The next job is a left powered arm for people who have lost theirs above the elbow: elbow, wrist and hand, steered by muscle signals from up to six electrodes in the socket. Every finger should move on its own, and the thumb should also swing across the palm under power. The buyer is a group of rehabilitation clinics that fit these arms, lend them out for trials and pay for the repairs, so their technicians must be able to change a finger or the whole hand at their own bench. They also want a bench stand to hang the arm from at fittings, with the fingers clear of the table. We expect about 100 a year. It's a premium product, so function comes before price.

It has to lift 3.3 kg in the hand and, with the elbow held still, take 230 N at the wrist. Holding mustn't drain the battery, and if the battery dies the wearer must be able to free the elbow with the other hand. The elbow bends from 15 to 145° and does 260°/s empty. The wrist turns without end at 100°/s, with 1.5 N m. The digits do 90°/s empty. Supply is 7.4 V. The upper-arm turn can stay unpowered, set by hand, at least 70° each way. Arm, hand and glove together stay under 2 kg, and elbow and forearm under 90 mm wide, so that a sleeve goes over them. The fitter must be able to shorten the forearm by 50 mm. Sockets join on the usual 70 mm laminating ring, and the wrist is the 50 mm size. Sweat from the socket mustn't get into the elbow.

We're a small precision machine shop. At this number we can't pay for production moulds; simple moulds of two halves and a core are as far as we go.

**Design reasoning**

## What the elbow has to carry

The worst lift is with the forearm level. The grip lies 405 mm from the elbow axis: 3.3 kg × 9.81 × 0.405 m = 13.1 N m. Forearm and hand add about 3.2 N m, so 16.3 N m in all.

Held, the elbow sees 230 N × 0.30 m = 69 N m, about 70 with the forearm's weight less the balance described below. That is four times the lift, so lifting and holding get separate load paths.

## Choices that set the layout

| Question | Chosen | Also weighed | Why it loses |
|---|---|---|---|
| Elbow gear | strain wave, 100:1 | self-locking worm | Under half efficient. Lifting at 80°/s gives 13.8 N m × 1.4 rad/s = 19 W, so the worm needs over 38 W before motor losses, of 47 W behind a 6.3 A fuse. A dead battery would also leave the elbow stuck. |
| Holding | toothed lock on the output | brake on the motor | 70 N m would pass the gear, which takes 36 N m repeatedly and 70 at most. A larger gear adds weight for a load the motor never makes. |
| Finger motors | one in each digit | all in the palm, pulling cords | They take the room of board and thumb drive, and changing a finger means rigging cords again. |
| Wrist wiring | slip ring | twisting leads | Leads end the turn. |
| Upper-arm turn | fine thread, M60 × 0.75 | large ball bearing | The thread carries the arm by itself and rises only 0.33 mm over 160°. |

## Elbow drive and balance

A 40 mm frameless motor and a size 14 gear fit inside a 68 mm ball. The output gives 7 N m lasting and 18 N m peak. At 260°/s the motor turns at 454 rad/s × 15 mV·s = 6.8 V, just inside 7.4 V.

A spring in the forearm carries most of the arm's weight. A strap from the ball turns a drum, and an 18:54 gear pair turns a crank against the spring. It gives about 2.5 N m times the sine of the bend. The lift then asks 16.3 − 2.5 = 13.8 N m: above the lasting torque, below the peak. The motor lifts for a second or two and the lock holds. A handwheel adjusts the spring.

The forearm runs on two thin bearings 57 mm apart. A 100 N sideways push at the wrist puts 100 × 300 / 57 = 526 N on each, and 100 N along the axis. The output side's bearing stands about 840 N; the idle side's is smaller and has to be tested.

## The lock

A steel ring with 48 slots slides 1.8 mm along keys on the fixed gear bell and over four teeth on each of two opposite output lugs. Opposite lugs put no side load on the output bearing. Each carries 70 N m / (2 × 22 mm) = 1.59 kN, so 400 N a tooth. On 1 × 1.4 mm of flank that is 280 MPa, or twice that if only half of them bear, against about 1,200 MPa yield.

The flanks lie along the slide, so load doesn't push the ring out and holding takes no current. A solenoid draws the ring open. So does a cord, whose slide clicks out and stays out. Eight M3 screws hold the bell: 8 × 3 kN × 0.15 × 22 mm = 79 N m by friction.

## Digits and thumb

Each digit holds a 10 mm motor with a 64:1 head. A mitre pair turns a worm, which walks round a fixed 25-tooth wheel: 1,600:1. At 24,000 rpm that is 15 rpm, or 90°/s. At 0.55 A the motor gives 1.6 mN m × 1,600 = 2.6 N m before losses, so 0.5 N m remains even if only a fifth gets through. The worm's 4.8° lead angle holds the grip without current.

The payload shared by four fingers is 8 N each: 0.37 N m with the handle at the middle joint, 0.69 at the very fingertips, 85 mm out. The second exceeds the lasting 0.5 N m but not the 1 N m peak.

A cord curls the fingertip and a spring straightens it. The thumb uses the same drive on a carrier, which a sixth motor and worm turn through 95°.

## A forearm that can be cut, a hand that comes off

The shell's 48 mm wrist bore runs back to 210 mm from the hinge, so the 34 mm wrist ring still seats after a cut from 300 to 245 mm. The fitter drills two screw holes anew.

The hand plugs into the wrist spindle. Eight balls lock it under a coned collar, which opens in 2.4 turns. A pin takes the torque.

The rotator has to turn 1.5 N m and the wrist's friction at 100°/s. With 3.3 kg in the hand, the wrist bearing's balls carry about 550 N on a radius of 16.5 mm. At a friction of 0.005 that takes 0.05 N m, and the slip ring's contacts add about 0.01. I allow 0.1, so 1.6 N m in all. A rotator that does 17 rpm empty misses this, since its 102°/s leaves only 2% for any load. This one does 25 rpm empty: its motor runs at 10,000 rpm and stalls at 26 mN m, behind a 400:1 gear. If the gear passes only half, 1.6 N m asks 8 mN m of the motor, and with 7.4 V at its terminals 25 × (1 − 8/26) = 17.3 rpm remain, or 104°/s. But the driver's 0.28 Ω and about 0.07 Ω of fuse, plugs and leads take 0.4 V, so it is 25 × (7.0/7.4 − 8/26) = 16 rpm, or 96°/s, which still misses. A winding for 11,000 rpm does 27.5 rpm empty, draws 1.25 A and loses 0.44 V. The load slows it by the same 7.7 rpm, so 27.5 × 6.96/7.4 − 7.7 = 18.2 rpm remain, or 109°/s. For this the motor is 26 mm thick; longer it can't be, since a shortened forearm has no room for that. It then draws 1.1 A, and the controller leaves the hand 2.9 of the fuse's 4 A, or 2.7 with the quicker winding. The worms hold the grip meanwhile.

## Materials and processes at 100 a year

| Pieces | Material | Process and what it asks |
|---|---|---|
| Elbow frame, bells, hub, neck, palm frame | aluminium 7075-T6 | turned or milled; the hub's bearing seats cut in one chucking |
| Lock ring, stop plate | 450 HB wear steel | milled as sold, so no quench moves the teeth |
| Worms, wheels, balance gears | 16MnCr5 | worms turned, the rest hobbed; case-hardened, then ground in the bore or on the journals |
| Drive arm, balance crank | 42CrMo4 | milled or turned from tempered stock |
| Shell, covers, carrier, digit housings | PA12 | sintered without tooling; no feather edges |
| The hand's plain bushes, thrust plugs | phosphor bronze | turned and reamed |
| Glove | silicone | six mouldings, each in two mould halves round a mandrel, then bonded |
| Stand | aluminium 6061, stainless tube | turned, milled, sawn |

Motors, strain wave gear, rotator, solenoid, bearings, slip ring, battery, mitre gears and standard fasteners are bought.

## Wiring

A two-cell 1.9 Ah pack feeds everything through an 8 A fuse, with 6.3 A for the elbow and 4 A for wrist and hand. Four wires, supply and data, coil round the elbow axis inside the idle arm. They end at the main board beside the battery. Four more run from there to the wrist board, and on through the slip ring to the hand board. Each digit has a two-wire lead with its own plug.

## Assembly and service

Digits are built first; the fingers are screwed to the palm frame and the thumb to its carrier. The output's stop plate passes sideways through the gear bell's windows before the hub goes on. Hinge arms and carrier follow, then the shell slides on from the front.

To change a finger, the technician takes off lead tab, glove and fairings, pulls one plug and undoes two screws. The motor is bonded into its digit, so the digit is the spare part.

## The stand

The elbow sits 560 mm above the bench. The arm reaches about 510 mm, which leaves some 60 mm under the fingers at 15° of bend. With 230 N at the wrist and the forearm turned straight away from the post, the post sees 230 N × 0.414 m = 95 N m, or 104 MPa in its 30 × 1.5 mm tube. The foot has four 9 mm holes and must be bolted to the bench, or the stand tips.

## Check against the brief

- **Lift 3.3 kg:** met at the elbow for a short lift, 13.8 of 18 N m; not as a lasting motor load. The fingers' hold on it is to be tested.
- **230 N held:** to be tested along the whole path from ball to wrist, and only between 21.5 and 141.5°. Nearer the ends no slot catches, so there it is missed: the lock needs slots spaced so that one catches at each end, unless the clinics, still to be asked, can do without. It takes no current.
- **Freeing by hand:** to be tested with the arm's own weight on the teeth, and for how stiffly the freed elbow bends against the shorted motor; a heavier load must first be taken off the teeth.
- **Elbow 15 to 145°, 260°/s:** the range is met as worn. The speed is to be tested: 6.8 of 7.4 V leaves little for friction, and a low battery won't reach it. If it falls short, the motor needs a winding of less than 15 mV·s. On the stand, the clamp knob stops the forearm near 99°.
- **Wrist:** the turn is endless. The speed is missed: 96°/s at 1.6 N m, friction included. Before release the rotator needs the winding for 11,000 rpm, which gives 109°/s by the sum above; speed and torque are then to be tested, and a low battery won't reach the speed.
- **Digits 90°/s:** missed; that is the motor's free speed, before gears and glove take their share. Before release each mitre pair must become bevel gears that turn the worm faster than the motor, in a ratio worked out from that drag, and speed and grip are then to be tested, since the digits lose torque by it.
- **Separate fingers, powered thumb swing:** met, with six motors.
- **Upper-arm turn:** met, 80° each way where 70 are asked.
- **Mass:** met on the estimate, 1.76 of 2 kg.
- **Width:** met, 78 mm, or 80 with the release cord, of 90.
- **Shortening:** the shell allows 55 mm, but there the wrist board's screw heads would stand 0.8 mm into the spring's bracket. The shortest cut must therefore be 250 mm, the 50 mm asked, which leaves them 4.2 mm; whether the wrist board's plugs and its lead's spare loop still find room there is to be tested.
- **70 mm ring, 50 mm wrist, six electrodes, 7.4 V supply:** met in size and number, with 70 mm over the ring's flange, 50 mm over the wrist's bearing retainer, six electrode sockets and two cells. It isn't shown that the neck's thread fits rings already in sockets: the clinics have to name theirs, or this arm's own ring must be laminated in.
- **Socket sweat:** a bonded cover and grommet close the ring; to be tested.
- **Hand change:** met, 2.4 turns of the collar free it.
- **Finger change:** to be tested, since the glove must come off whole each time.
- **Stand:** met once it is bolted down, with the fingers clear of the bench.
- **Moulds:** met, since only the glove is moulded, in two halves and a core.
- **Price:** not costed.

These weak spots stay open:

- The lock catches only every 7.5°, from 21.5 to 141.5°, with about 1.2° of play; whether such steps suit the wearers is a question to the clinics. If power fails while it is open, the forearm sinks to the next slot. With 3.3 kg in the hand that is a fall of up to 405 mm × 0.13 = 53 mm, which I don't accept: before any arm goes to a wearer, the motor's windings must short when the supply fails and so brake the fall, and the catch must be tested under that load. The circuit has to be worked out: it must work without the supply and limit the current. Braking 13.8 N m takes 9.2 A, but a plain short at 260°/s could draw 6.8 V / 0.12 Ω = 57 A, against the motor's 17 A peak.
- The gap round the elbow ball is open to rain and dust. It needs a seal, unless the clinics confirm that the sleeve over it is enough.
- The worm wheels need a hob of the worm's size, fed in radially. Cut with an ordinary hob fed through, they bear on a point and wear sooner.
- The glove's bonded seams fold with every grip, and their life has to be tested.

The model doesn't have four required changes yet: it still has the rotator's slower winding, the mitre pairs and 245 mm as the shortest cut, and it lacks the means to short the elbow motor's windings when the supply fails.

design.py (build123d, millimetres) builds the pieces and their assembly, and ends with product, the parts list, where each made piece names the folder of its shop programs. Its other words: bodies: what moves as one, the first standing still; joins: how the copies of a body hold; joints: a tree, each at 0 in the pose drawn; stops: copies that meet at the end of a range; loops: pins that close a linkage; couples: gears, screws, belts and cables; followers: pushed along until they touch; springs: their two ends; cables: drawn only; order: each copy with the way it comes from, and how far; show: about six seconds of the product at work; stands: false if it is held, hung or bolted down; mounted: what a wall, door or bench holds; carries: the load of its use; yearly: how many are made in a year; spec: the ratings, loads, sizes and flows of such a product; drives: what moves each axis; tools: tool points with their payload; harnesses: wires and cables with their ends, holds and runs, cut to length; tolerances: datums, sizes and fits that matter, by piece. Part 1 of 5:

FILE: design.py
"""Left myoelectric above-elbow arm (powered elbow, wrist rotator, six-motor hand with powered thumb rotation) on its fitting stand."""

import functools
import math

from build123d import *


CUT, KEEP = Mode.SUBTRACT, Mode.INTERSECT
X, Y, Z = Vector(1, 0, 0), Vector(0, 1, 0), Vector(0, 0, 1)

# ---- Skeleton and pose. Elbow, forearm and hand frames: x toward the fingers, y to the wearer's left (back of the hand), z up (thumb side).
ELBOW_HEIGHT = 560  # lets the arm hang straight above the bench
HEADING, FLEXION = 231, 74
ELBOW_RANGE, TURN_RANGE = (15, 145), 80
TURN_REST = 20  # the ring is clamped so that the forearm stops short of the post
WRIST_X = 305
HAND_ROLL = -3
SPLAY = 8  # the fingers lean toward the thumb side
KNUCKLE_Y, FINGER_PITCH, INDEX_Z = 1, 19, 7
KNUCKLE_X = {"index": 127, "middle": 126, "ring": 118, "little": 108}
KNUCKLE_REST, TIP_REST, KNUCKLE_RANGE, TIP_RATIO = 12, 10, 90, 1.09
LONG, SHORT, TIP_Z = 46, 38, 10.5  # knuckle to middle joint, along and across the digit
THUMB_Y, THUMB_Z, THUMB_X, THUMB_CRANK = -8, 15, 77, 21
THUMB_TURN, THUMB_TURN_RANGE, THUMB_REST, THUMB_RANGE = 15, 95, 42, 60

ELBOW = Pos(0, 0, ELBOW_HEIGHT) * Rot(0, 0, HEADING)
FOREARM = ELBOW * Rot(0, 90 - FLEXION, 0)
HAND = FOREARM * Pos(WRIST_X, 0, 0) * Rot(HAND_ROLL, 0, 0)
ALONG_X, ALONG_Y = Rot(0, 90, 0), Rot(-90, 0, 0)  # lay a piece's z along x or y
# Digit frames: origin on the knuckle, x toward the tip, z toward the back of the digit.
FINGERS = list(KNUCKLE_X)
DIGITS = [*FINGERS, "thumb"]
LENGTH = {d: SHORT if d == "little" else LONG for d in DIGITS}
CARRIER = Pos(0, THUMB_Y, THUMB_Z) * Rot(THUMB_TURN, 0, 0)
BASE = {d: Rot(0, -SPLAY, 0) * Pos(KNUCKLE_X[d], KNUCKLE_Y, INDEX_Z - k * FINGER_PITCH) * ALONG_Y for k, d in enumerate(FINGERS)}
BASE["thumb"] = CARRIER * Pos(THUMB_X, 0, THUMB_CRANK) * Rot(0, -90, 0)
DIGIT = {d: BASE[d] * Rot(0, THUMB_REST if d == "thumb" else KNUCKLE_REST, 0) for d in DIGITS}
TIP = {d: DIGIT[d] * Pos(LENGTH[d], 0, TIP_Z) * Rot(0, TIP_REST, 0) for d in FINGERS}

# ---- Skins, as rows: x, y0, y1, z0, z1, fullness, height of the widest line, lean of the section.
SHELL_END, SHELL_WALL = 300, 2.4
SHELL_SHORTEST = 245  # with the rotator, the fitter may cut back to this mark, and drills the two wrist screw holes anew
FOREARM_ROWS = [(0, -37.5, 37.5, -38, 30, 2.2, -3), (20, -39, 39, -42, 30, 2.4, -3), (60, -39, 39, -45.5, 30, 2.4, -3), (102, -37, 37, -44, 28.5, 2.3, -3), (126, -35, 35, -41.5, 25.5, 2.2, -3),
                (150, -33, 33, -37, 25.5, 2.1, -3), (185, -29, 29, -30, 25.5, 2, -1), (220, -27, 27, -28, 25.5, 2, 0), (260, -26, 26, -26, 26, 2, 0), (SHELL_END, -26, 26, -26, 26, 2, 0)]
RIM_LINE = [(18, 8), (45, 13), (72, 19), (96, 26), (110, 33)]  # edge of the front cut-out, from the side
SEAM_LINE = [(-10, -16), (20, -20), (60, -26), (105, -30), (138, -33), (156, -40)]  # edge of the belly cover
# From NOSE_X on, the seam's faces lie on a cone through the cover's edge, and so stand nearly square to the skin
NOSE_X, NOSE_APEX, NOSE_EDGE = 110, (105, 0, 12), [(105, 29.6, -30), (117, 27.7, -30.5), (129, 24.7, -31.4), (140, 19.3, -33.5), (147.5, 10.8, -35.9), (150, 0, -37)]
RIM_LAND = [(60, 30.5), (68, 29.9), (80, 26.2), (91, 19.3), (97, 11.8), (101, 0)]  # from above: the cut-out's inner edge is trimmed to a land of 1 mm
GLOVE_WALL, FAIRING_WALL, CUFF_X, FOLD_X, ROOT_X, TIP_DOME, TIP_RINGS = 1.2, 1.5, 15, 58, 13, 7, (23.5, 29.5)
STRETCH = 0.2  # the glove's fingers are moulded so much tighter than what they cover
PALM_ROWS = [(CUFF_X, -26, 26, -28, 27, 2, 0, 0), (25, -28, 28, -31, 30.5, 2.1, 0, 0), (40, -27.5, 27.5, -35, 30, 2.3, -2, 0), (56, -26, 26, -41, 32, 2.6, -4, 0), (76, -24, 25, -46, 34, 3.1, -6, 0.04),
             (96, -23, 25.5, -49, 35, 3.8, -7, 0.1), (106, -23, 25.5, -49, 35, 3.9, -7, 0.12), (115, -21.5, 23.5, -47, 35.5, 3.8, -6, 0.14), (124, -18.5, 21, -46, 36, 3.8, -5, 0.16),
             (131.5, -11, 17, -43, 35, 3.4, -4, 0.17), (136, -2, 12, -37, 30, 3, -4, 0.175)]
THENAR_ROWS = [(-32, -6, 6, 0, 12, 2.2), (-23, -12, 12, -10, 20, 2.4), (-14, -14, 14, -16, 22.5, 2.4), (-4, -13.5, 13.5, -23, 21.5, 2.5), (4, -11, 11, -23, 21, 2.5), (10.6, -9.8, 9.8, -18.5, 21.2, 2.6),
               (14.6, -9.6, 9.6, -1, 21.4, 2.2)]
THUMB_ROWS = [THENAR_ROWS[-1], (26, -10, 10, 2, 22, 2.2), (42, -10, 10, 1.5, 22.5, 2.2), (52, -9, 9, 1.5, 20, 2.2), (62, -8.5, 8.5, 1.5, 18, 2.2), (72, -8, 8, 2.5, 17, 2.2)]
TIP_ROWS = [(0.1, -8.6, 8.6, -8.5, 9, 2.3, 0), (10, -8, 8, -7.5, 8, 2.3, 0), (21, -7.5, 7.5, -7.5, 7, 2.3), (32, -6.8, 6.8, -10, 3, 2.2)]  # the last joint is a fixed bend

# ---- Threads: ISO coarse pitches and clearance holes. Every screw in metal, the knob apart, is set with medium thread locker.
PITCH = {2: 0.4, 2.5: 0.45, 3: 0.5, 4: 0.7, 5: 0.8, 6: 1}
CLEAR = {2: 2.4, 2.5: 2.9, 3: 3.4}
PIN_TIGHT, PIN_FREE = 2.98, 3.02  # reamed for 3 mm m6 pins
BOARD = 1

# ---- Stand; heights from the elbow axis, the foot's from the bench
POST_OFFSET, POST_HEADING, POST_D, POST_WALL = 114, -33, 30, 1.5
HEAD_R, HUB_R, HEAD_TOP, HEAD_UNDER, HUB_UNDER, HEAD_EDGE, POST_TOP = 42, 24, 45, 21, 13, 4, 41
WAIST_R, ARM_POCKETS, ARM_POCKET, ARM_POCKET_DEPTH = 20, (49, 64, 79), (12, 36), 8
KNOB_Z, KNOB_ANGLE, POST_SCREW_ANGLE = 30, 228, 260
KNOB_DOG, KNOB_DOG_LENGTH, KNOB_STUD = 3.5, 1.5, 16  # the arm hangs on the dog point until the knob is undone two turns
FOOT_FLOOR, FOOT_SCREW_Z, FOOT_BOLTS = 6, 28, 48
STAND = Pos(0, 0, ELBOW_HEIGHT) * Rot(0, 0, POST_HEADING)
FOOT = STAND * Pos(POST_OFFSET, 0, -ELBOW_HEIGHT)

# ---- Upper-arm turntable: the 70 mm lamination ring of above-elbow sockets
# The ring stays in the socket and the neck screws into it. Above the flange it steps in, so that 3 mm of laminate lie flush and clear the forearm at full bend.
RING_R, RING_Z, RING_FLANGE_TOP, RING_TOP, LAMINATE_R, GROOVE_R = 35, 17, 22, 40, 32, 31.5
NECK_R, NECK_BORE_R, NECK_FLANGE_Z, NECK_SHOULDER, NECK_TOP, NECK_PITCH, RING_THREAD_Z = 30, 27, 15.8, 16.7, 28.5, 0.75, 23
NECK_CREST_R = NECK_R - 0.05  # the arm turns on this M60 x 0.75 thread, which is cut under size, hard anodised and greased
RELIEF_R, RELIEF_W, RELIEF_Z, RELIEF_HALF = 28.5, 5.4, 18.3, 48  # room in the neck for the lock ring and the stop plate's lugs
LIP_R, LIP_Z, COVER_R, COVER_Z, COVER, PORT_AT, PORT_D = 27.2, 32, 28.5, 36, 1.5, (-17, 0), 6
LINING, LINING_BORE, LINING_D = 1, 54.4, 58.4  # a wave spring presses it, and takes the play out of the thread
# Both screws lie in the flange, below the laminate. The stop screw's dog runs in a groove of the neck; with it out, the elbow unscrews from the socket.
FLANGE_SCREW_Z, FRICTION_ANGLE, STOP_ANGLE, STOP_DOG, STOP_GROOVE_R, STOP_GROOVE_W, STOP_END_D = 19.5, 140, 310, 2.5, 28.2, 3.6, 4.7
STOP_ENDS = [STOP_ANGLE + side * (TURN_RANGE - math.degrees((STOP_END_D - STOP_DOG) / 2 / NECK_R)) for side in (-1, 1)]
KNOB_HOLE_ANGLE = POST_HEADING + KNOB_ANGLE - HEADING + TURN_REST
BALL_R, BALL_INSIDE, BALL_FLAT = 34, 32.6, 31.7
CLAMP_Z, CLAMP_W, CLAMP_FACE, STRAP_W, STRAP = 8, 14.6, 37.6, 12.8, 1
CLAMP_Z0, CLAMP_Z1, CLAMP_CORNER = 0.3, 16.7, 0.8
DOME_ANGLE, DOME_Z, CAP_SCREW, BAND_LINE_Z = 17, 13.2, (0, -11, -31.3), 2.6
CLAMP_SEAT = BALL_R + 0.1 + STRAP
CORD_EYE, CORD_BULGE_W, CORD_LEAVES, CORD_HANGS = (33.5, -15.6, 12), 7.8, (70, -39.8, -3), 285
# Hand release: the cord is knotted in a slide. Pulled, the slide clicks out until its flange meets the band, and the lock stays open; pushed in, it lets the lock shut.
SLIDE_X, SLIDE_D, SLIDE_FLANGE_D, SLIDE_FLANGE, CORD_STROKE, DETENT_X, DETENT_DEPTH = 24.95, 5, 6.6, 0.8, 2.2, 30.4, 0.4
BALL_PLUNGER_D, BALL_PLUNGER_CORE, BALL_PLUNGER_L, BALL_PLUNGER_NOSE, BALL_PLUNGER_S = 3, 2.55, 7, 1.5, 0.4  # it forms its own thread in the nylon, which locks it

FRAME_R, FRAME_Y0, FRAME_Y1, LUG_Z0, LUG_Z1, LUG_R = 26.4, -15.5, 8, 5.5, 10.5, 32.5
NECK_SCREWS = [(x, y) for x in (-29, 29) for y in (-5, 5)]
SPLINE_D, SPLINE_Y, SPLINE_W, SPLINE_BOLTS, OUTPUT_Y, OUTPUT_BOLTS, ELBOW_RATIO = 50, 5, 6, 22, 22.5, 8.5, 100
SPLINE_SCREWS, DOWELS = 8, [(0, -9.25), (0, 9.25)]
# One round and one diamond pin enter the flexspline. The diamond's lands face the way of the torque, and its relief takes up 0.06 either way in the holes' distance.
DIAMOND_D, DIAMOND_LAND, DIAMOND_WIDTH, DIAMOND_HEAD = 2.98, 1, 2.6, 6
STATOR_D, STATOR_Y, STACK = 40, -6, 8
BELL_BOLTS, BELL_BOLT_ANGLE, BELL_FLANGE_Y = 23.2, 85, -17.5
OUTPUT_BEARING_Y, IDLE_BEARING_Y, ROTOR_BEARING_Y, PILOT_BEARING_Y = 26.4, -31, -20.2, 17
IDLE_JOURNAL_D, IDLE_SEAT_D = 17.01, 23.03  # the 6703 is pressed on its arm at the bench, then slides into the motor bell with retaining compound
# End stops: two lugs of the stop plate swing out through two windows of the gear bell, and meet the pillars between them. As drawn, they stand between the bell's screws.
HUB_Y, STOP_BOSS_R, STOP_CORE_R, STOP_LUG_W, STOP_LUG_ANGLE, STOP_LUG_Y, STOP_FILLET, STOP_GAP = 26.1, 11, 14.2, 9.5, 112.5, 19, 1.6, 0.3
# Lock: a toothed ring slides along keys of the gear bell and over the teeth of both lugs, so that a held load passes neither the gear nor, sideways, the output bearing.
# The flanks are square and lie along the slide, so the load has no share that pushes the ring out. It is greased.
LOCK_TEETH, LUG_TEETH, LOCK_BORE_R, LOCK_TIP_R, LOCK_R, LOCK_SLOT, LOCK_TOOTH, LOCK_KEY = 48, 4, 21.5, 22.5, 24.7, 1.6, 1.25, 1.5
LOCK_PITCH, LOCK_ROOT_R = 360 / LOCK_TEETH, LOCK_BORE_R - STOP_GAP
LOCK_Y, LOCK_W, LOCK_STROKE, EAR = 16.4, 4, 1.8, 1.8
# The solenoid lies along the axis in the frame; its long plunger is screwed to one ear of the ring, and keeps it square. The release cord is knotted behind the other ear.
SOLENOID_R, SOLENOID_ANGLE, SOLENOID_D, SOLENOID_L, SOLENOID_WALL, PLUNGER_D, PLUNGER_HOLE = 28.5, 55, 8, 13.5, 0.9, 3.5, 4.2
PLUNGER_END, PLUNGER_THREAD = FRAME_Y0 + SOLENOID_L - LOCK_Y, 5
# The cord runs along the frame, dips into a slot, and turns round a pin toward its slide.
CORD_ANGLE, CORD_EAR_R, CORD_SLOT, CORD_SLOT_AT, CORD_PIN, CORD_PIN_HOLE = 30, 26.3, 5.2, (22.2, 13.4), (22.4, -12.7, 7.4), 2.02
ROTOR_END, ROTOR_BORE, ROTOR_BORE_Y = -20.5, 6.5, -7.5
LEAD_ANGLE, LEAD_Y, GROMMET_R, GROMMET_SEAT = 140, -24.3, 12, 4.5
ELBOW_BOARD_Z, ELBOW_BOARD_R, ELBOW_BOARD_SCREWS, CUP_Z = 28, 26.5, [(-10, -11.5), (10, -11.5)], 33
ELECTRODE_R, ELECTRODE_ANGLES = 21, range(25, 156, 26)
ELBOW_PADS = [(-13.2, -19.8, -25), (-3.4, -23, 0), (6, -22.4, 10), (13, -20, 25)]  # bus, Hall sensors, phases, solenoid: x, y, angle

# ---- Forearm
ARM_Y0, ARM_Y1, ARM_Z0, ARM_Z1, ARM_R, ARM_STEP, RAIL_X0, RAIL_X1, RAIL_Y = 32, 37.3, -12, 6, 12.7, 44, 37, 69, 26.5
SHELL_SCREW_X, SHELL_SCREW_Z, WING_SCREW_X, RAIL_SCREW_Y, WING_Z, LEDGE_Z = 42, -19, 63, 30, -15, -21
STEP_Y = {1: 34.8, -1: 36.3}  # outer faces of the drive arm and the idle arm inside the shell
TANG_X0, TANG_X1, TANG_Y0, TANG_Y1, TANG_Z, TANG_SEAT = 55, 136, 27.5, 30.7, -2, 14  # the drive arm reaches on to the closed part of the shell
CHEEK_R, CHEEK_X, CHEEK_Y, GROOVE_ANGLE, GROOVE_DEPTH = 14, 18, 38.8, -30, 4.3
GROOVE_Y, SLEEVE_R, IDLE_JOURNAL, LOOP_ROOM, LEAD_GRIP = -ARM_Y1 + GROOVE_DEPTH / 2, 16.5, 3.3, 19.6, 2.5
SCOOP_R, SCOOP_ANGLE = 36, 180 - ELBOW_RANGE[1]
FLOOR_LIP = 23.5  # the cut-out's floor ends square, this far from the hinge
# Balance: the cord turns a drum, whose pinion turns a crank a third as far, against a spring strut. The crank keeps 8 and 80 degrees from its dead centres.
# It gives 2.5 N m times the sine of the bend, within 0.2 over the whole range; the handwheel sets 2.1 to 2.8. Forearm and hand weigh 3.2 N m, and 2.8 when cut shortest.
ROLLER, ROLLER_R, STRAND_Y, DRUM_R, DRUM_RIM, DRUM_BORE, DRUM_RATIO, STRAP_SCREW_ANGLE, STRAP_SCREW_SEAT = (22, -35), 3, 0.55, 15.5, 16.5, 10, 2.14, -20, 13.4
SPUR_MODULE, SPUR_BACKLASH, PINION_TEETH, SECTOR_TEETH, SECTOR_KEEPS, MESH_ANGLE, SECTOR_STOP = 0.8, 0.05, 18, 54, 19, 200, (17, 323)
WALL_Y0, WALL_Y1, CRANK_WALL_Y0, CRANK_WALL_Y1, TEETH_Y = 7.8, 12, -8.8, -2.8, 2.6
CRANK_AT, CRANK, CRANK_ANGLE, CRANK_SHAFT, CRANK_TAIL, CRANK_WEB_Y = (90, -15), 11, 58, 10, 8, -13
ANCHOR, ANCHOR_FLATS, ANCHOR_COLLAR, BRACKET_X0, BRACKET_X1 = (166, -22.2, -5), 4.5, 10, 162, 177
CHANNEL_Y, CHANNEL_Z0, CHANNEL_Z1, CHANNEL_CORNER, STRUT_ROOM, STRUT_SWING = -25.5, -25, 13, 2, 11.5, 6
WHEEL_AT, WHEEL_TRAVEL, WHEEL_R, WHEEL_W, WHEEL_WEB, THRUST_W, WINDOW = 9.5, (-4, 2), 10.5, 10, 2.5, 5.5, (21, 24)  # along the strut from its pivot
SPRING_D, SPRING_WIRE, SPRING_SEAT, GUIDE_D, GUIDE_BORE, GUIDE_END, EYE_W = 18, 2.8, 6.5, 11.5, 4.5, 44.5, 6
CELL, BATTERY_AT, BATTERY_LENGTH = 18.6, (104, 0, 1.5), 54
MAIN_BOARD_Y, MAIN_BOARD_SIZE, MAIN_BOARD_AT = 15.7, (56, 39), (100, -11.5)
MAIN_BOARD_PEG = (24.5, -16.3)  # no screw points at the battery
MAIN_BOARD_SCREWS = [(-24.5, 16), (-24.5, -12), MAIN_BOARD_PEG, (12, 16)]
MAIN_PLUGS = [(5.5, -5.7), (-19.2, 5.9), (7.7, 9.4), (24.5, 15)]  # battery, elbow bus, wrist bus, panel
SHELF_Z, SWITCH_AT, SOCKET_AT = -32.5, (131, 2), (141, 2)
BELLY_SCREWS = [(39, 0, -41.3), (120, 0, -39.5)]
LABEL_X0, LABEL_X1, LABEL_W, LABEL_R, LABEL_TOP, LABEL, TICK_X0, TICK = 148, 298, 19, 28, 25.7, 0.5, 195, 5

# ---- Wrist, the 50 mm size; along z from the shell's end
WRIST = FOREARM * Pos(SHELL_END, 0, 0) * ALONG_X
COUPLING = WRIST * Rot(0, 0, HAND_ROLL)
WRIST_RING_R, WRIST_RING_LENGTH, RING_SCREWS, RING_SCREW_R = 23.9, 34, (-40, -125), 25.8
ROTATOR_Z, ROTATOR_BACK, ROTATOR_END, ROTATOR_SCREW_Z, WRIST_BEARING_Z, DOG_R = -20, -38, -62, -27, -14, 9
WRIST_BEARING_D = 25  # bore
WRIST_BEARING_OD = 41  # outer diameter
WRIST_BEARING_B = 8  # width
WRIST_BEARING_PITCH = 33.0  # balls' circle
WRIST_BEARING_BALL = 4.0  # ball diameter, about
WRIST_BEARING_N = 15  # balls, about
WRIST_BEARING_LIP = 35.4  # outer ring's inner diameter at the top; wider where angular contact leaves the shoulder off
BALLS, BALL_Z, BALL_CIRCLE, PLUG_Z, COLLAR_BACK = 8, 13, 17.3, 6, 2.4
BALL_POCKET, BALL_LIP, BALL_LIP_R = 4.1, 3.7, 16.45  # the lip keeps each ball in while the hand is off
INDEX_R, INDEX_ANGLE, INDEX_PIN_Z = 11, 67.5, 1  # it holds the plug clear of the balls until their seats line up, and takes the wrist's torque
WRIST_BOARD_Z, WRIST_BOARD_R, WRIST_BOARD_SCREWS = -66, 19, [(0, -15), (0, 15)]
WRIST_PLUGS = [(-14.2, -2), (14.5, 0)]

# ---- Hand
PLATFORM_X0, PLATFORM_X1, PLATFORM_R, COUPLING_BOLTS, COUPLING_ANGLE, LEAD_HOLE = 30, 35, 24, 19.3, 50, (10, -7)
PLATE, FRAME_EDGE_Z, FRAME_SCREWS = 3, 4, [(-9.5, -14), (-9.5, -1)]
HAND_BOARD_Y, BOARD_POSTS, FAIRING_POSTS, FAIRING_SCREW_Y = 3, [(64, -22), (64, 1)], [(91, -17), (99.5, 22.5)], 21.6
PALM_SCREWS, PALM_SCREW_Y, FAIRING_SPLIT, PALM_END, BACK_END = [(72, -9), (92, -9)], -21.5, 2, 103, 114
HOUSING_SCREWS, TURN_WHEEL_X, MAGNET_X = [(11.8, 1.5), (11.8, 8.5)], 41, 70
MAGNET_L, SENSOR_Z = 6, THUMB_Z - 4  # the magnet lies across the thumb's axis and its sensor to one side, so that the field falls evenly over the whole turn
HOUSING_DOWELS, TURN_MOTOR_Z, TURN_JOURNAL_R, BLADE, PIVOT_SCREWS = [(15.8, 5), (9.3, 18.5)], 9, 1.73, 1.5, (48.6, 92.5)
HAND_BUS_PLUG = (83, 14.3)
MOTOR_PLUGS = {"index": (99.6, -13, 0), "middle": (96.6, 5.5, 0), "ring": (91.6, 26, 0), "little": (77, 31.6, 90), "thumb": (62.4, -20.5, 180), "rotation": (63.5, -12.5, None)}  # x, y, facing
TAB_PEG, TAB_FOOT, TAB_LEADS, TAB_LOOP, TAB_NOTCHES = 4.2, 4.9, (4.5, 7.5), (4.5, -23, 8), (13, 18, 23)
TAB = Plane((31, 12.5, -33.6), x_dir=(1, 0.03, -0.34), z_dir=(-0.318, 0.4, -0.9)).location

# ---- Digit drive: 10 mm gear motor, mitre pair, single-start worm on a fixed wheel
MODULE, TEETH, WORM_D, WHEEL_WIDTH, BACKLASH = 0.5, 25, 6, 4, 0.02
CENTRES = (MODULE * TEETH + WORM_D) / 2 + 0.02
LEAD = math.pi * MODULE
LEAD_DEGREES = math.degrees(math.atan(MODULE / WORM_D))
WORM_R, WORM_ROOT, WORM_HALF, GROOVE_ROOT = WORM_D / 2 + MODULE, WORM_D / 2 - 1.25 * MODULE, 3.2, 0.34
MOTOR_Z, MOTOR_X, MOTOR_D, MITRE_BACK, MITRE_TEETH = 12, -3.2, 10, 5, 16
BRACKET_HALF, BRACKET_BACK, BRACKET_FRONT, PLUG_TOP, PLUG_END, BUSH_Z0, BUSH_Z1 = 6, -14.4, 7, -4.6, -7.6, 4.1, 6.8
PLUG_THREAD, WHEEL_ROOM = (8, 0.5), -7.2
FORK_HALF, KEY_R, FOOT_TOP, FOOT_UNDER, BASE_SCREWS, HEEL_X = 3.9, 3.3, -9, -12.5, (-12.5, -6.5), -14.2
HOUSING_R, TUBE_R, KNUCKLE_R, TONGUE_R = 7.1, 6.7, 5, 4.55
TENDON, TENDON_Y, KNOT_X, KNOT_D, TENDON_PIN = 0.8, 3, -3.1, 1.8, (5.3, -1.4)
HOOK_R, HOOK_ANGLE, TIP_HOOK, RETURN_D, RETURN_WIRE = 4.4, 25, (27, 1), 2.8, 0.4
KEY_D, KEY_L = 2, 7.8  # hardened needle rollers
JOINT_D, JOINT_SEAT, JOINT_HALF = 2.5, 2.45, 6
MITRE_FLAT = 0.7  # from the axis to the flat of the 2 mm D-bore
KNUCKLE_EDGE = BRACKET_BACK - 1
PLATE_Y = KNUCKLE_Y + FOOT_UNDER - PLATE
UPRIGHT, CARRIER_FOOT_R = 6, 5.8  # the thumb's mount bears 150 N on the pad in the grip, and 100 N from the side
PIVOT_X = THUMB_X - FOOT_UNDER + UPRIGHT


# ---- Features, used inside BuildPart


def polar(r, angle):
    return r * math.cos(math.radians(angle)), r * math.sin(math.radians(angle))


def circle_of(r, count, first=0):
    return [polar(r, first + k * 360 / count) for k in range(count)]


def broken(points):
    """The corners of an outline; a third number chamfers that corner."""
    out = []
    for before, p, after in zip([points[-1], *points], points, [*points[1:], points[0]]):
        for q in (before, after) if len(p) > 2 else (None,):
            share = p[2] / math.dist(p[:2], q[:2]) if q else 0
            out.append((p[0] + (q[0] - p[0]) * share, p[1] + (q[1] - p[1]) * share) if q else p)
    return out


def outline(points, mode=Mode.ADD):
    corners = broken(points)
    clockwise = sum(a[0] * b[1] - a[1] * b[0] for a, b in zip(corners, corners[1:] + corners[:1])) < 0
    Polygon(*(corners[::-1] if clockwise else corners), align=None, mode=mode)


def corners_at(sketch, r):
    return [v for v in sketch.vertices() if abs(math.hypot(v.X, v.Y) - r) < 0.01 and abs(v.Y) > 0.01]


def turned(points, mode=Mode.ADD):
    """Revolves an outline of (radius, z) about z."""
    with BuildSketch(Plane.XZ) as profile:
        outline(points)
    revolve(profile.sketch, Axis.Z, mode=mode)


def groove(r, root, z0, z1):
    return [(r, z0), (root, z0), (root, z1), (r, z1)]


def sleeve(bore, d, z0, z1, edge=0):
    cut = (edge,) if edge else ()
    turned([(bore / 2, z0), (d / 2, z0, *cut), (d / 2, z1, *cut), (bore / 2, z1)])


def block(x0, x1, y0, y1, z0, z1, mode=Mode.ADD):
    with Locations(((x0 + x1) / 2, (y0 + y1) / 2, (z0 + z1) / 2)):
        Box(abs(x1 - x0), abs(y1 - y0), abs(z1 - z0), mode=mode)


def boss(at, along, d, length, mode=Mode.ADD):
    with Locations(Plane(at, z_dir=along)):
        Cylinder(d / 2, length, align=(Align.CENTER, Align.CENTER, Align.MIN), mode=mode)


def hole(at, along, d, depth):
    boss(at, along, d, depth, CUT)


def tapped(at, along, d, depth):
    """A blind thread, with its tap drill three pitches deeper."""
    hole(at, along, d, depth)
    hole(at, along, d - PITCH[d], depth + 3 * PITCH[d])


def countersunk(at, along, d, depth, sunk=0):
    """Clearance hole and seat for an ISO 10642 head that lies level with at, or sunk below it."""
    hole(at, along, CLEAR[d], depth)
    with Locations(Plane(at, z_dir=along)):
        Cone(1.12 * d + sunk, d / 2, 0.62 * d + sunk, align=(Align.CENTER, Align.CENTER, Align.MIN), mode=CUT)
    hole(at, -Vector(along), 2.24 * d, 2)


def side_plane(y):
    """For a sketch in x and z; it is extruded toward -y."""
    return Plane.XZ.offset(-y)


def section(x, y0, y1, z0, z1, n, mid, lean):
    """A closed curve across x: n = 2 is an ellipse, 4 nearly square."""
    points = []
    for k in range(24):
        c, s = polar(1, 15 * k + 195)
        r = (abs(c) ** n + abs(s) ** n) ** (-1 / n)
        z = mid + r * s * (z1 - mid if s > 0 else mid - z0)
        points.append(Vector(x + lean * z, (y0 + y1) / 2 + r * c * (y1 - y0) / 2, z))
    return Wire([Edge.make_spline(points, periodic=True, parameters=list(range(25)))])


def even(rows, count):
    """More rows, closer toward the ends, on curves that pass through the given ones and never overshoot them."""
    steps = [math.hypot(b[0] - a[0], max(abs(v - u) for u, v in zip(a[1:5], b[1:5]))) for a, b in zip(rows, rows[1:])]
    rates = [[(v - u) / h for u, v in zip(a, b)] for a, b, h in zip(rows, rows[1:], steps)]
    slopes = [rates[0], *([2 * p * q / (p + q) if p * q > 0 else 0 for p, q in zip(a, b)] for a, b in zip(rates, rates[1:])), rates[-1]]
    out = []
    for i in range(count):
        s, k = sum(steps) * math.sin(math.pi / 2 * i / (count - 1)) ** 2, 0
        while k < len(steps) - 1 and s > steps[k]:
            s, k = s - steps[k], k + 1
        t, h = s / steps[k], steps[k]
        out.append([(1 + 2 * t) * (1 - t) ** 2 * a + t * (1 - t) ** 2 * h * p + t * t * (3 - 2 * t) * b + t * t * (t - 1) * h * q for a, b, p, q in zip(rows[k], rows[k + 1], slopes[k], slopes[k + 1])])
    return out


def skin(rows, wall=0.0, past=(0, 0), dome=0, steep=1.6):
    """A smooth solid through the rows, wall inside them; past moves its two ends outward; dome closes the far end over that length."""
    rows = [(*r[:6], r[6] if len(r) > 6 else (r[3] + r[4]) / 2, r[7] if len(r) > 7 else 0) for r in rows]
    near = list(zip([rows[0], *rows], [*rows[1:], rows[-1]]))
    rows = [[r[0], *(r[i] + wall * min(math.hypot(1, (b[i] - a[i]) / (b[0] - a[0])), steep) * (1 if i % 2 else -1) for i in range(1, 5)), *r[5:]] for r, (a, b) in zip(rows, near)]
    rows[0][0] -= past[0]
    rows[-1][0] += past[1]
    x, y0, y1, z0, z1, n, mid, lean = rows[-1]
    for f in (0.97, 0.87, 0.7, 0.5, 0.3, 0.15) if dome else ():
        rows.append([x + (dome - wall) * math.sqrt(1 - f * f), y0 * f, y1 * f, mid + (z0 - mid) * f, mid + (z1 - mid) * f, n, mid, lean])
    return Solid.make_loft([section(*r) for r in even(rows, min(2 * len(rows), 28))])


def radial(angle):
    return Vector(*polar(1, angle), 0)


def upright(r, angle, y=0):
    """A point in the plane of x and z, the angle rising from x."""
    x, z = polar(r, angle)
    return Vector(x, y, z)


def spot(frame, *point):
    return (frame * Pos(*point)).position


def way(frame, *direction):
    return spot(frame, *direction) - frame.position


def aim(at, along):
    """The place of a screw whose shank points along."""
    return Plane(at, z_dir=-Vector(along)).location


# ---- Stand

FOOT_PROFILE = [(10, 0), (60, 0, 0.5), (60, 8, 1.5), (24, 8), (24, 40, 1.5), (15.05, 40, 0.8), (15.05, FOOT_FLOOR), (10, FOOT_FLOOR)]


def make_stand_foot():
    with BuildPart() as foot:
        turned(FOOT_PROFILE)
        with PolarLocations(FOOT_BOLTS, 4, 45):
            Hole(4.5)
        hole((HUB_R, 0, FOOT_SCREW_Z), -X, 6, 12)
    return foot.part


def make_stand_post():
    with BuildPart() as post:
        sleeve(POST_D - 2 * POST_WALL, POST_D, FOOT_FLOOR, ELBOW_HEIGHT + POST_TOP)
    return post.part


def make_stand_arm():
    with BuildPart() as arm:
        with BuildSketch(Plane.XY.offset(HEAD_UNDER)) as plan:
            Circle(HEAD_R)
            SlotCenterPoint((POST_OFFSET / 2, 0), (POST_OFFSET, 0), 2 * HUB_R)
            fillet(corners_at(plan, HEAD_R), WAIST_R)
        extrude(amount=HEAD_TOP - HEAD_UNDER)
        fillet(arm.edges().group_by(Axis.Z)[-1], HEAD_EDGE)
        boss((POST_OFFSET, 0, HUB_UNDER), Z, 2 * HUB_R, HEAD_UNDER - HUB_UNDER)
        block(-50, 12, -50, 50, HUB_UNDER, HEAD_UNDER + 2, CUT)
        hole((0, 0, RING_TOP), -Z, 2 * LAMINATE_R + 0.1, 20)
        hole((0, 0, HEAD_UNDER + 2), -Z, 2 * RING_R + 0.4, 3)
        hole((0, 0, HEAD_TOP), -Z, 56, 20)  # way in for the electrode leads
        hole((POST_OFFSET, 0, POST_TOP), -Z, POST_D + 0.1, 30)
        hole(radial(KNOB_ANGLE) * HEAD_R + Z * KNOB_Z, -radial(KNOB_ANGLE), 5, 10)
        hole((POST_OFFSET, 0, KNOB_Z), radial(POST_SCREW_ANGLE), 6, 30)
        hole(radial(POST_SCREW_ANGLE) * (HUB_R - 1) + (POST_OFFSET, 0, KNOB_Z), radial(POST_SCREW_ANGLE), 8, 2)
        with BuildSketch(Plane.XY.offset(HEAD_UNDER)):  # pockets between ribs
            with Locations(*[(x, 0) for x in ARM_POCKETS]):
                RectangleRounded(*ARM_POCKET, 5.2)
        extrude(amount=ARM_POCKET_DEPTH, mode=CUT)
    return arm.part


def make_clamp_knob():
    with BuildPart() as knob:
        turned([(0, 0), (5, 0), (5, 3), (9, 3, 1), (9, 12.5, 0.6), (7.4, 12.5), (7, 7.5), (0, 7.5)])
        with Locations((0, 0, 8)):
            with PolarLocations(9.2, 30):
                Box(0.9, 0.9, 12, rotation=(0, 0, 45), mode=CUT)
    return knob.part


def dog_screw(d, length, dog, dog_length):
    """The thread stands on z = 0, with its dog point below."""
    turned([(0, -dog_length), (dog / 2, -dog_length, 0.2), (dog / 2, 0), (d / 2, 0, 0.3), (d / 2, length), (0, length)])


def make_knob_stud():
    with BuildPart() as stud:
        dog_screw(5, KNOB_STUD, KNOB_DOG, KNOB_DOG_LENGTH)
    return stud.part


# ---- Upper-arm turntable

RING_GROOVES = [(z, z + 1.1) for z in (23.4, 26, 28.6)]  # they key the socket's laminate
RING_RELIEF = (NECK_R + 0.2, LIP_Z, LIP_Z - 1.85)
RING_PROFILE = [(NECK_R + 0.05, RING_Z, 0.3), (RING_R, RING_Z, 0.4), (RING_R, RING_FLANGE_TOP, 0.4), (LAMINATE_R, RING_FLANGE_TOP), *[p for g in RING_GROOVES for p in groove(LAMINATE_R, GROOVE_R, *g)],
                (LAMINATE_R, RING_TOP, 0.3), (LAMINATE_R - 1, RING_TOP), (COVER_R, COVER_Z + COVER), (COVER_R, COVER_Z), (LIP_R, COVER_Z), (LIP_R, LIP_Z), *groove(NECK_R, *RING_RELIEF)[1:],
                (NECK_R, RING_THREAD_Z), (NECK_R + 0.05, RING_THREAD_Z - 0.4)]
NECK_PROFILE = [(NECK_BORE_R, LUG_Z1, 0.4), (LUG_R, LUG_Z1), (LUG_R, NECK_SHOULDER), (NECK_CREST_R, NECK_SHOULDER), (NECK_CREST_R, NECK_TOP, 0.5), (NECK_BORE_R, NECK_TOP, 0.2)]


def make_top_ring():
    with BuildPart() as ring:
        turned(RING_PROFILE)
        hole(Z * KNOB_Z, radial(KNOB_HOLE_ANGLE), KNOB_DOG + 0.1, 40)
        hole(Z * FLANGE_SCREW_Z, radial(FRICTION_ANGLE), 3, 40)
        hole(Z * FLANGE_SCREW_Z, radial(STOP_ANGLE), 4, 40)
    return ring.part


def make_stop_screw():
    with BuildPart() as screw:
        dog_screw(4, 4, STOP_DOG, 2)
        with BuildSketch(Plane.XY.offset(4)):
            RegularPolygon(1, 6, major_radius=False)
        extrude(amount=-2, mode=CUT)
    return screw.part


def make_neck():
    with BuildPart() as neck:
        turned(NECK_PROFILE)
        for side in (1, -1):
            block(-40, 40, side * 11.5, side * 40, 0, NECK_FLANGE_Z, CUT)
            block(-40, 40, side * (BALL_FLAT - 1.4), side * 40, 0, RING_Z + 1, CUT)
        block(-9, 9, 0, 40, 0, RING_Z + 0.5, CUT)  # room for the gear bell's nose
        with BuildSketch(Plane.XY.offset(RELIEF_Z)):
            with BuildLine(mode=Mode.PRIVATE):
                middle = CenterArc((0, 0), RELIEF_R - RELIEF_W / 2, 90 - RELIEF_HALF, 2 * RELIEF_HALF)
            SlotArc(middle, RELIEF_W)
        extrude(amount=NECK_FLANGE_Z - RELIEF_Z, mode=CUT)
        with BuildSketch(Plane.XY.offset(FLANGE_SCREW_Z)):  # the stop screw's travel
            outline([(0, 0), *[polar(60, a) for a in (STOP_ENDS[0], STOP_ANGLE, STOP_ENDS[1])]])
            Circle(STOP_GROOVE_R, mode=CUT)
        extrude(amount=STOP_GROOVE_W / 2, both=True, mode=CUT)
        for a in STOP_ENDS:
            hole(radial(a) * STOP_GROOVE_R + Z * FLANGE_SCREW_Z, radial(a), STOP_END_D, 3)
        for x, y in NECK_SCREWS:
            tapped((x, y, LUG_Z1), Z, 2.5, 3.8)
        hole(radial(DOME_ANGLE) * LUG_R + Z * DOME_Z, -radial(DOME_ANGLE), 2, 7)
    return neck.part


def make_friction_washer():
    with BuildPart() as washer:
        sleeve(LINING_BORE, LINING_D, 0, LINING)
    return washer.part


def make_socket_cover():
    """Sealed into the ring, it keeps the socket's sweat from the elbow; the electrode leads pierce its grommet."""
    rim, crown = COVER_R - 0.1, 24
    with BuildPart() as cover:
        turned([(0, RING_TOP - COVER), (crown, RING_TOP - COVER), (LIP_R - 0.7, COVER_Z), (rim, COVER_Z), (rim, COVER_Z + COVER), (LIP_R, COVER_Z + COVER), (crown + 0.7, RING_TOP), (0, RING_TOP)])
        with Locations(PORT_AT):
            Hole(PORT_D / 2)
    return cover.part


def make_cover_grommet():
    with BuildPart() as grommet:
        turned([(0, COVER + 1), (2, COVER + 1), (2, -1.5), (4.2, -1.5, 0.6), *groove(4.2, PORT_D / 2 + 0.1, 0, COVER), (4.2, COVER + 1.5, 0.6), (0, COVER + 1.5)])
    return grommet.part


def make_connector_cup():
    top = ELBOW_BOARD_Z + BOARD
    with BuildPart() as cup:
        boss((0, 0, CUP_Z), -Z, 2 * NECK_BORE_R - 0.4, 1.2)
        for x, y in ELBOW_BOARD_SCREWS:
            boss((x, y, top), Z, 5, CUP_Z - top)
            countersunk((x, y, CUP_Z), -Z, 2, 6)
        with Locations(*[Rot(0, 0, a) * Pos(ELECTRODE_R, 0, CUP_Z) for a in ELECTRODE_ANGLES]):
            Box(5.6, 6.4, 4, mode=CUT)
    return cup.part


# ---- Elbow ball and drive; round pieces have the hinge axis as z


def ball_cover(z0, z1):
    """The ball's skin between two heights, with a flared boss behind each cheek."""
    for r, flat, flare, mode in ((BALL_R, BALL_FLAT, [(0, 26), (21.5, 26), (18.7, 30), (17.4, BALL_FLAT), (0, BALL_FLAT)], Mode.ADD),
                                 (BALL_INSIDE, BALL_FLAT - 1.3, [(0, 20), (17.6, 20), (17.6, 29.9), (16.8, 30.7), (13.8, 30.7), (13.8, 35), (0, 35)], CUT)):
        with BuildPart(mode=Mode.PRIVATE) as body:
            Sphere(r) if z0 < 0 else Cylinder(r, 2 * r)
            Box(2 * r + 2, 2 * flat, 2 * r + 2, mode=KEEP)
            for side in (1, -1):
                with BuildSketch():
                    outline([(x, side * y) for x, y in flare])
                revolve(axis=Axis.Y)
            if mode == Mode.ADD:  # track of the strap
                Cylinder(r + 0.1, CLAMP_W, rotation=(90, 0, 0)) if z0 < 0 else block(0, r + 0.1, -CLAMP_W / 2, CLAMP_W / 2, -r, r)
        add(body.part, mode=mode)
    block(-40, 40, -40, 40, z0, z1, KEEP)


def make_ball_band():
    with BuildPart() as band:
        ball_cover(0.1, NECK_SHOULDER)
        with BuildSketch(side_plane(-29)):  # rib over the idle hub
            with Locations((0, NECK_FLANGE_Z - 0.2)):
                Rectangle(20, 4, align=(Align.CENTER, Align.MAX))
            Circle(13.9, mode=CUT)
        extrude(amount=2)
        with BuildPart(mode=Mode.PRIVATE) as eyelet:  # the raised slot at the back
            with BuildSketch(Plane.YZ):
                with Locations((0, CLAMP_Z)):
                    SlotOverall(22, 8.4)
                    SlotOverall(18.4, 4.8, mode=CUT)
            extrude(amount=-40)
            with BuildSketch() as rim:
                Circle(BALL_R + 1)
                Circle(BALL_R - 0.5, mode=CUT)
            extrude(rim.sketch, RING_Z, mode=KEEP)
        add(eyelet.part)
        hole((40, 0, CLAMP_Z), -X, CLEAR[3], 10)
        countersunk((-BALL_R, 0, CLAMP_Z), X, 2, 4)
        hole(radial(DOME_ANGLE) * 36 + Z * DOME_Z, -radial(DOME_ANGLE), CLEAR[2], 6)
        with BuildPart(mode=Mode.PRIVATE) as line:  # the second line round the back
            sleeve(2 * BALL_R - 0.8, 2 * BALL_R + 2, BAND_LINE_Z, BAND_LINE_Z + 0.5)
            block(-18.5, 40, -40, 40, 0, RING_Z, CUT)
        add(line.part, mode=CUT)
        with BuildPart(mode=Mode.PRIVATE) as bulge:  # it guides the release slide, and stops its flange
            block(2 * DETENT_X - CORD_EYE[0], CORD_EYE[0], CORD_EYE[1] - CORD_BULGE_W / 2, CORD_EYE[1] + CORD_BULGE_W / 2, 0.1, NECK_SHOULDER)
            fillet(bulge.edges().filter_by(Axis.Z).group_by(Axis.X)[-1], 2.5)
            hole((0, 0, NECK_FLANGE_Z - 0.2), Z, BALL_R + BALL_INSIDE, 2)
        add(bulge.part)
        hole(CORD_EYE, -X, SLIDE_D + 0.2, 10)
        hole((SLIDE_X, *CORD_EYE[1:]), X, SLIDE_FLANGE_D + 0.4, SLIDE_FLANGE + CORD_STROKE)
        hole((DETENT_X, *CORD_EYE[1:]), -Z, BALL_PLUNGER_CORE, CORD_EYE[2])
    return band.part


SLIDE_LENGTH, KNOT_ROOM, CORD_BORE = CORD_EYE[0] - SLIDE_X, (3.2, 3.2), 1.8
DETENTS = [DETENT_X - SLIDE_X - CORD_STROKE, DETENT_X - SLIDE_X]
SLIDE_PROFILE = [(KNOT_ROOM[0] / 2, 0), (SLIDE_FLANGE_D / 2, 0), (SLIDE_FLANGE_D / 2, SLIDE_FLANGE), (SLIDE_D / 2, SLIDE_FLANGE),
                 *[(SLIDE_D / 2 - depth, z + step) for z in DETENTS for depth, step in ((0, -0.65), (DETENT_DEPTH, -0.25), (DETENT_DEPTH, 0.25), (0, 0.65))],
                 (SLIDE_D / 2, SLIDE_LENGTH, 0.5), (CORD_BORE / 2, SLIDE_LENGTH), (CORD_BORE / 2, KNOT_ROOM[1]), (KNOT_ROOM[0] / 2, KNOT_ROOM[1])]

def make_release_slide():
    with BuildPart() as slide:
        turned(SLIDE_PROFILE)
    return slide.part


def make_ball_plunger_body():
    r, room = BALL_PLUNGER_D / 2, BALL_PLUNGER_NOSE / 2 + 0.05
    with BuildPart() as body:
        turned([(0, -BALL_PLUNGER_L), (r, -BALL_PLUNGER_L, 0.25), (r, 0, 0.25), (room - 0.08, 0), (room - 0.08, -0.1), (room, -0.1), (room, -4.3), (0, -4.3)])
        block(-r, r, -0.2, 0.2, -BALL_PLUNGER_L, 0.5 - BALL_PLUNGER_L, CUT)
    return body.part


def make_ball_plunger_ball():
    with BuildPart() as ball:
        with Locations((0, 0, BALL_PLUNGER_S - BALL_PLUNGER_NOSE / 2)):
            Sphere(BALL_PLUNGER_NOSE / 2)
    return ball.part


def make_ball_cap():
    with BuildPart() as cap:
        ball_cover(-40, -0.1)
        with BuildSketch(Plane.XY.offset(-3)):  # lips that centre it in the band
            Circle(BALL_INSIDE + 0.4)
            Circle(BALL_INSIDE - 1.1, mode=CUT)
            Rectangle(80, 23, mode=KEEP)
        extrude(amount=2.9)
        with BuildSketch(Plane.XY.offset(-0.1)):
            Circle(BALL_INSIDE - 0.1)
            Circle(BALL_INSIDE - 1.1, mode=CUT)
            Rectangle(80, 23, mode=KEEP)
        extrude(amount=2.4)
        boss((*CAP_SCREW[:2], -FRAME_R), -Z, 6.6, 4.3)
        boss((CAP_SCREW[0], CAP_SCREW[1] + 2, -FRAME_R - 3), -Z, 4.6, 2.4)
        countersunk(CAP_SCREW, Z, 2, 8)
    return cap.part


def make_strap_clamp():
    with BuildPart() as clamp:
        with BuildSketch(Plane.YZ.offset(CLAMP_SEAT)):
            with Locations((0, CLAMP_Z0)):
                RectangleRounded(CLAMP_W, CLAMP_Z1 - CLAMP_Z0, CLAMP_CORNER, align=(Align.CENTER, Align.MIN))
        extrude(amount=CLAMP_FACE - CLAMP_SEAT)
        countersunk((CLAMP_FACE, 0, CLAMP_Z), -X, 3, 5)
    return clamp.part


def make_elbow_frame():
    seat = upright(SOLENOID_R, SOLENOID_ANGLE, FRAME_Y0)
    with BuildPart() as frame:
        for lugs, depth in ((True, 2 * FRAME_Y1), (False, FRAME_Y1 - FRAME_Y0)):
            with BuildSketch(side_plane(FRAME_Y1)) as barrel:
                Circle(FRAME_R)
                if lugs:
                    with Locations((0, (LUG_Z0 + LUG_Z1) / 2)):
                        Rectangle(2 * LUG_R + 2, LUG_Z1 - LUG_Z0)
                else:  # flats for the board and the cap
                    Rectangle(26, FRAME_R, align=(Align.CENTER, Align.MIN))
                    Rectangle(10, FRAME_R, align=(Align.CENTER, Align.MAX))
                    Rectangle(seat.X + SOLENOID_D / 2 + SOLENOID_WALL, FRAME_R, align=Align.MIN)  # shoulder for the solenoid
                fillet([v for v in barrel.vertices() if abs(math.hypot(v.X, v.Y) - FRAME_R) < 0.01 and 1 < v.Y < FRAME_R - 1], 3.2)
            extrude(amount=depth)
        Cylinder(LUG_R, 80, rotation=(0, 0, 90), mode=KEEP)
        hole((0, SPLINE_Y - SPLINE_W, 0), Y, SPLINE_D, 20)
        hole((0, STATOR_Y, 0), -Y, STATOR_D + 0.05, 20)
        hole((0, STATOR_Y, 0), Y, 38, 20)
        with BuildSketch(side_plane(FRAME_Y0)):  # the solenoid's seat, and the release cord's slot
            with Locations((seat.X, seat.Z)):
                Circle(SOLENOID_D / 2 + 0.05)
                Rectangle(0.8 * SOLENOID_D, SOLENOID_D, align=(Align.CENTER, Align.MIN))
            SlotCenterPoint((FRAME_R, CORD_SLOT_AT[1]), CORD_SLOT_AT, CORD_SLOT)
        extrude(amount=-SOLENOID_L, mode=CUT)
        hole(seat, Y, PLUNGER_HOLE, FRAME_Y1 - FRAME_Y0)
        hole(Vector(CORD_PIN) - Z * 0.6, Z, CORD_PIN_HOLE, CORD_SLOT)
        for x, z in circle_of(SPLINE_BOLTS, SPLINE_SCREWS):
            tapped((x, SPLINE_Y - SPLINE_W, z), -Y, 3, 5.8)
        for x, z in circle_of(BELL_BOLTS, 3, BELL_BOLT_ANGLE):
            tapped((x, FRAME_Y0, z), Y, 2.5, 4.8)
        for x, y in NECK_SCREWS:
            hole((x, y, LUG_Z1), -Z, CLEAR[2.5], LUG_Z1 - LUG_Z0)
            hole((x, y, LUG_Z0), -Z, 5, 8)
        for x, y in ELBOW_BOARD_SCREWS:
            boss((x, y, FRAME_R), Z, 5, ELBOW_BOARD_Z - FRAME_R)
            tapped((x, y, ELBOW_BOARD_Z), -Z, 2, 5.8)
        tapped((*CAP_SCREW[:2], -FRAME_R), Z, 2, 3.8)
        tapped((LUG_R, 0, CLAMP_Z), -X, 3, 5.6)
        tapped((-LUG_R, 0, CLAMP_Z), X, 2, 5.2)
    return frame.part


CUP_ROOM_R, WEB_Y, NOSE_Y = 19, OUTPUT_Y + 1, 29.8  # the gear's keep-clear room: 38 across, and 1 behind the diaphragm
CUP_ROOM_CORNER = [(17.2, WEB_Y), (CUP_ROOM_R, 21.7)]
PILLAR_R, NOSE_R, BEARING_SEAT, SCREW_ROOM, LUG_CHAMFER = 15.2, 17.2, 31.98, 4.6, 3.8
WINDOW_Y, KEY_Y, KEY_RELIEF_R = STOP_LUG_Y - STOP_GAP, LOCK_Y - LOCK_STROKE - 0.2, LOCK_BORE_R - 0.1
GEAR_BELL_PROFILE = [(CUP_ROOM_R, SPLINE_Y, 0.3), (24.99, SPLINE_Y, 0.3), (24.99, FRAME_Y1), (LOCK_TIP_R, FRAME_Y1), (LOCK_TIP_R, 22.7), (NOSE_R, 27), (NOSE_R, NOSE_Y), (BEARING_SEAT / 2, NOSE_Y, 0.3),
                     (BEARING_SEAT / 2, OUTPUT_BEARING_Y), (PILLAR_R, OUTPUT_BEARING_Y), (PILLAR_R, WEB_Y), *CUP_ROOM_CORNER]
STOP_PLATE_PROFILE = [(5.5, OUTPUT_Y), (STOP_BOSS_R, OUTPUT_Y), (STOP_BOSS_R, WEB_Y), *CUP_ROOM_CORNER, (CUP_ROOM_R, STOP_LUG_Y), (LOCK_TIP_R, STOP_LUG_Y), (LOCK_TIP_R, HUB_Y, LUG_CHAMFER), (5.5, HUB_Y, 0.3)]
PILLAR_ANGLE, PILLAR_HALF = STOP_LUG_ANGLE - 90 + FLEXION - sum(ELBOW_RANGE) / 2, 90 - (ELBOW_RANGE[1] - ELBOW_RANGE[0]) / 2
KEY_ANGLES = [a for a in (LOCK_PITCH * (k + 1.5) for k in range(0, LOCK_TEETH, 3)) if a % 180 > 360 / SPLINE_SCREWS]  # two between each pair of screws, but none at the pillars
BELL_R, BELL_BACK, SHAFT_FLAT = 20.6, -22.6, (-4.7, -1.2)
MOTOR_BELL_PROFILE = [(19, STATOR_Y - STACK - 0.1), (19.99, STATOR_Y - STACK - 0.1, 0.3), (19.99, FRAME_Y0), (25.6, FRAME_Y0), (25.6, BELL_FLANGE_Y), (BELL_R, BELL_FLANGE_Y), (BELL_R, BELL_BACK), (13.3, BELL_BACK),
                      (13.3, IDLE_BEARING_Y), (IDLE_SEAT_D / 2, IDLE_BEARING_Y, 0.3), (IDLE_SEAT_D / 2, IDLE_BEARING_Y + 4), (10.5, IDLE_BEARING_Y + 4), (10.5, -24.3), (6.8, -24.3), (6.8, ROTOR_BEARING_Y), (7.495, ROTOR_BEARING_Y),
                      (7.495, ROTOR_BEARING_Y + 3, 0.3), (12.6, ROTOR_BEARING_Y + 3), (12.6, BELL_BACK + 2), (19, BELL_BACK + 2)]
OUTPUT_HUB_PROFILE = [(3.995, PILOT_BEARING_Y, 0.2), (5.46, PILOT_BEARING_Y, 0.3), (5.46, HUB_Y), (12.5, HUB_Y, 0.3), (12.5, OUTPUT_BEARING_Y + 4), (13.4, OUTPUT_BEARING_Y + 4), (13.4, ARM_Y0, 0.3),
                      (3.98, ARM_Y0), (3.98, ARM_Y0 + 2.5, 0.3), (3, ARM_Y0 + 2.5), (3, PILOT_BEARING_Y + 2.7), (3.995, PILOT_BEARING_Y + 2.7)]
CLAMP_RING_PROFILE = [(5.5, 0), (11.8, 0), (11.8, 3.5, 0.4), (5.5, 3.5, 0.3)]
ROTOR_SHAFT_PROFILE = [(0, ROTOR_BORE_Y), (ROTOR_BORE / 2, ROTOR_BORE_Y), (ROTOR_BORE / 2, ROTOR_END), (4.985, ROTOR_END, 0.3), (4.985, ROTOR_BEARING_Y + 3), (5.6, ROTOR_BEARING_Y + 3), (5.6, -16.7), (9.5, -16.7), (9.5, -16),
                       (8.48, -16), (8.48, -5, 0.3), (2.99, -5), (2.99, PILOT_BEARING_Y), (2.485, PILOT_BEARING_Y), (2.485, PILOT_BEARING_Y + 2.5, 0.3), (0, PILOT_BEARING_Y + 2.5)]
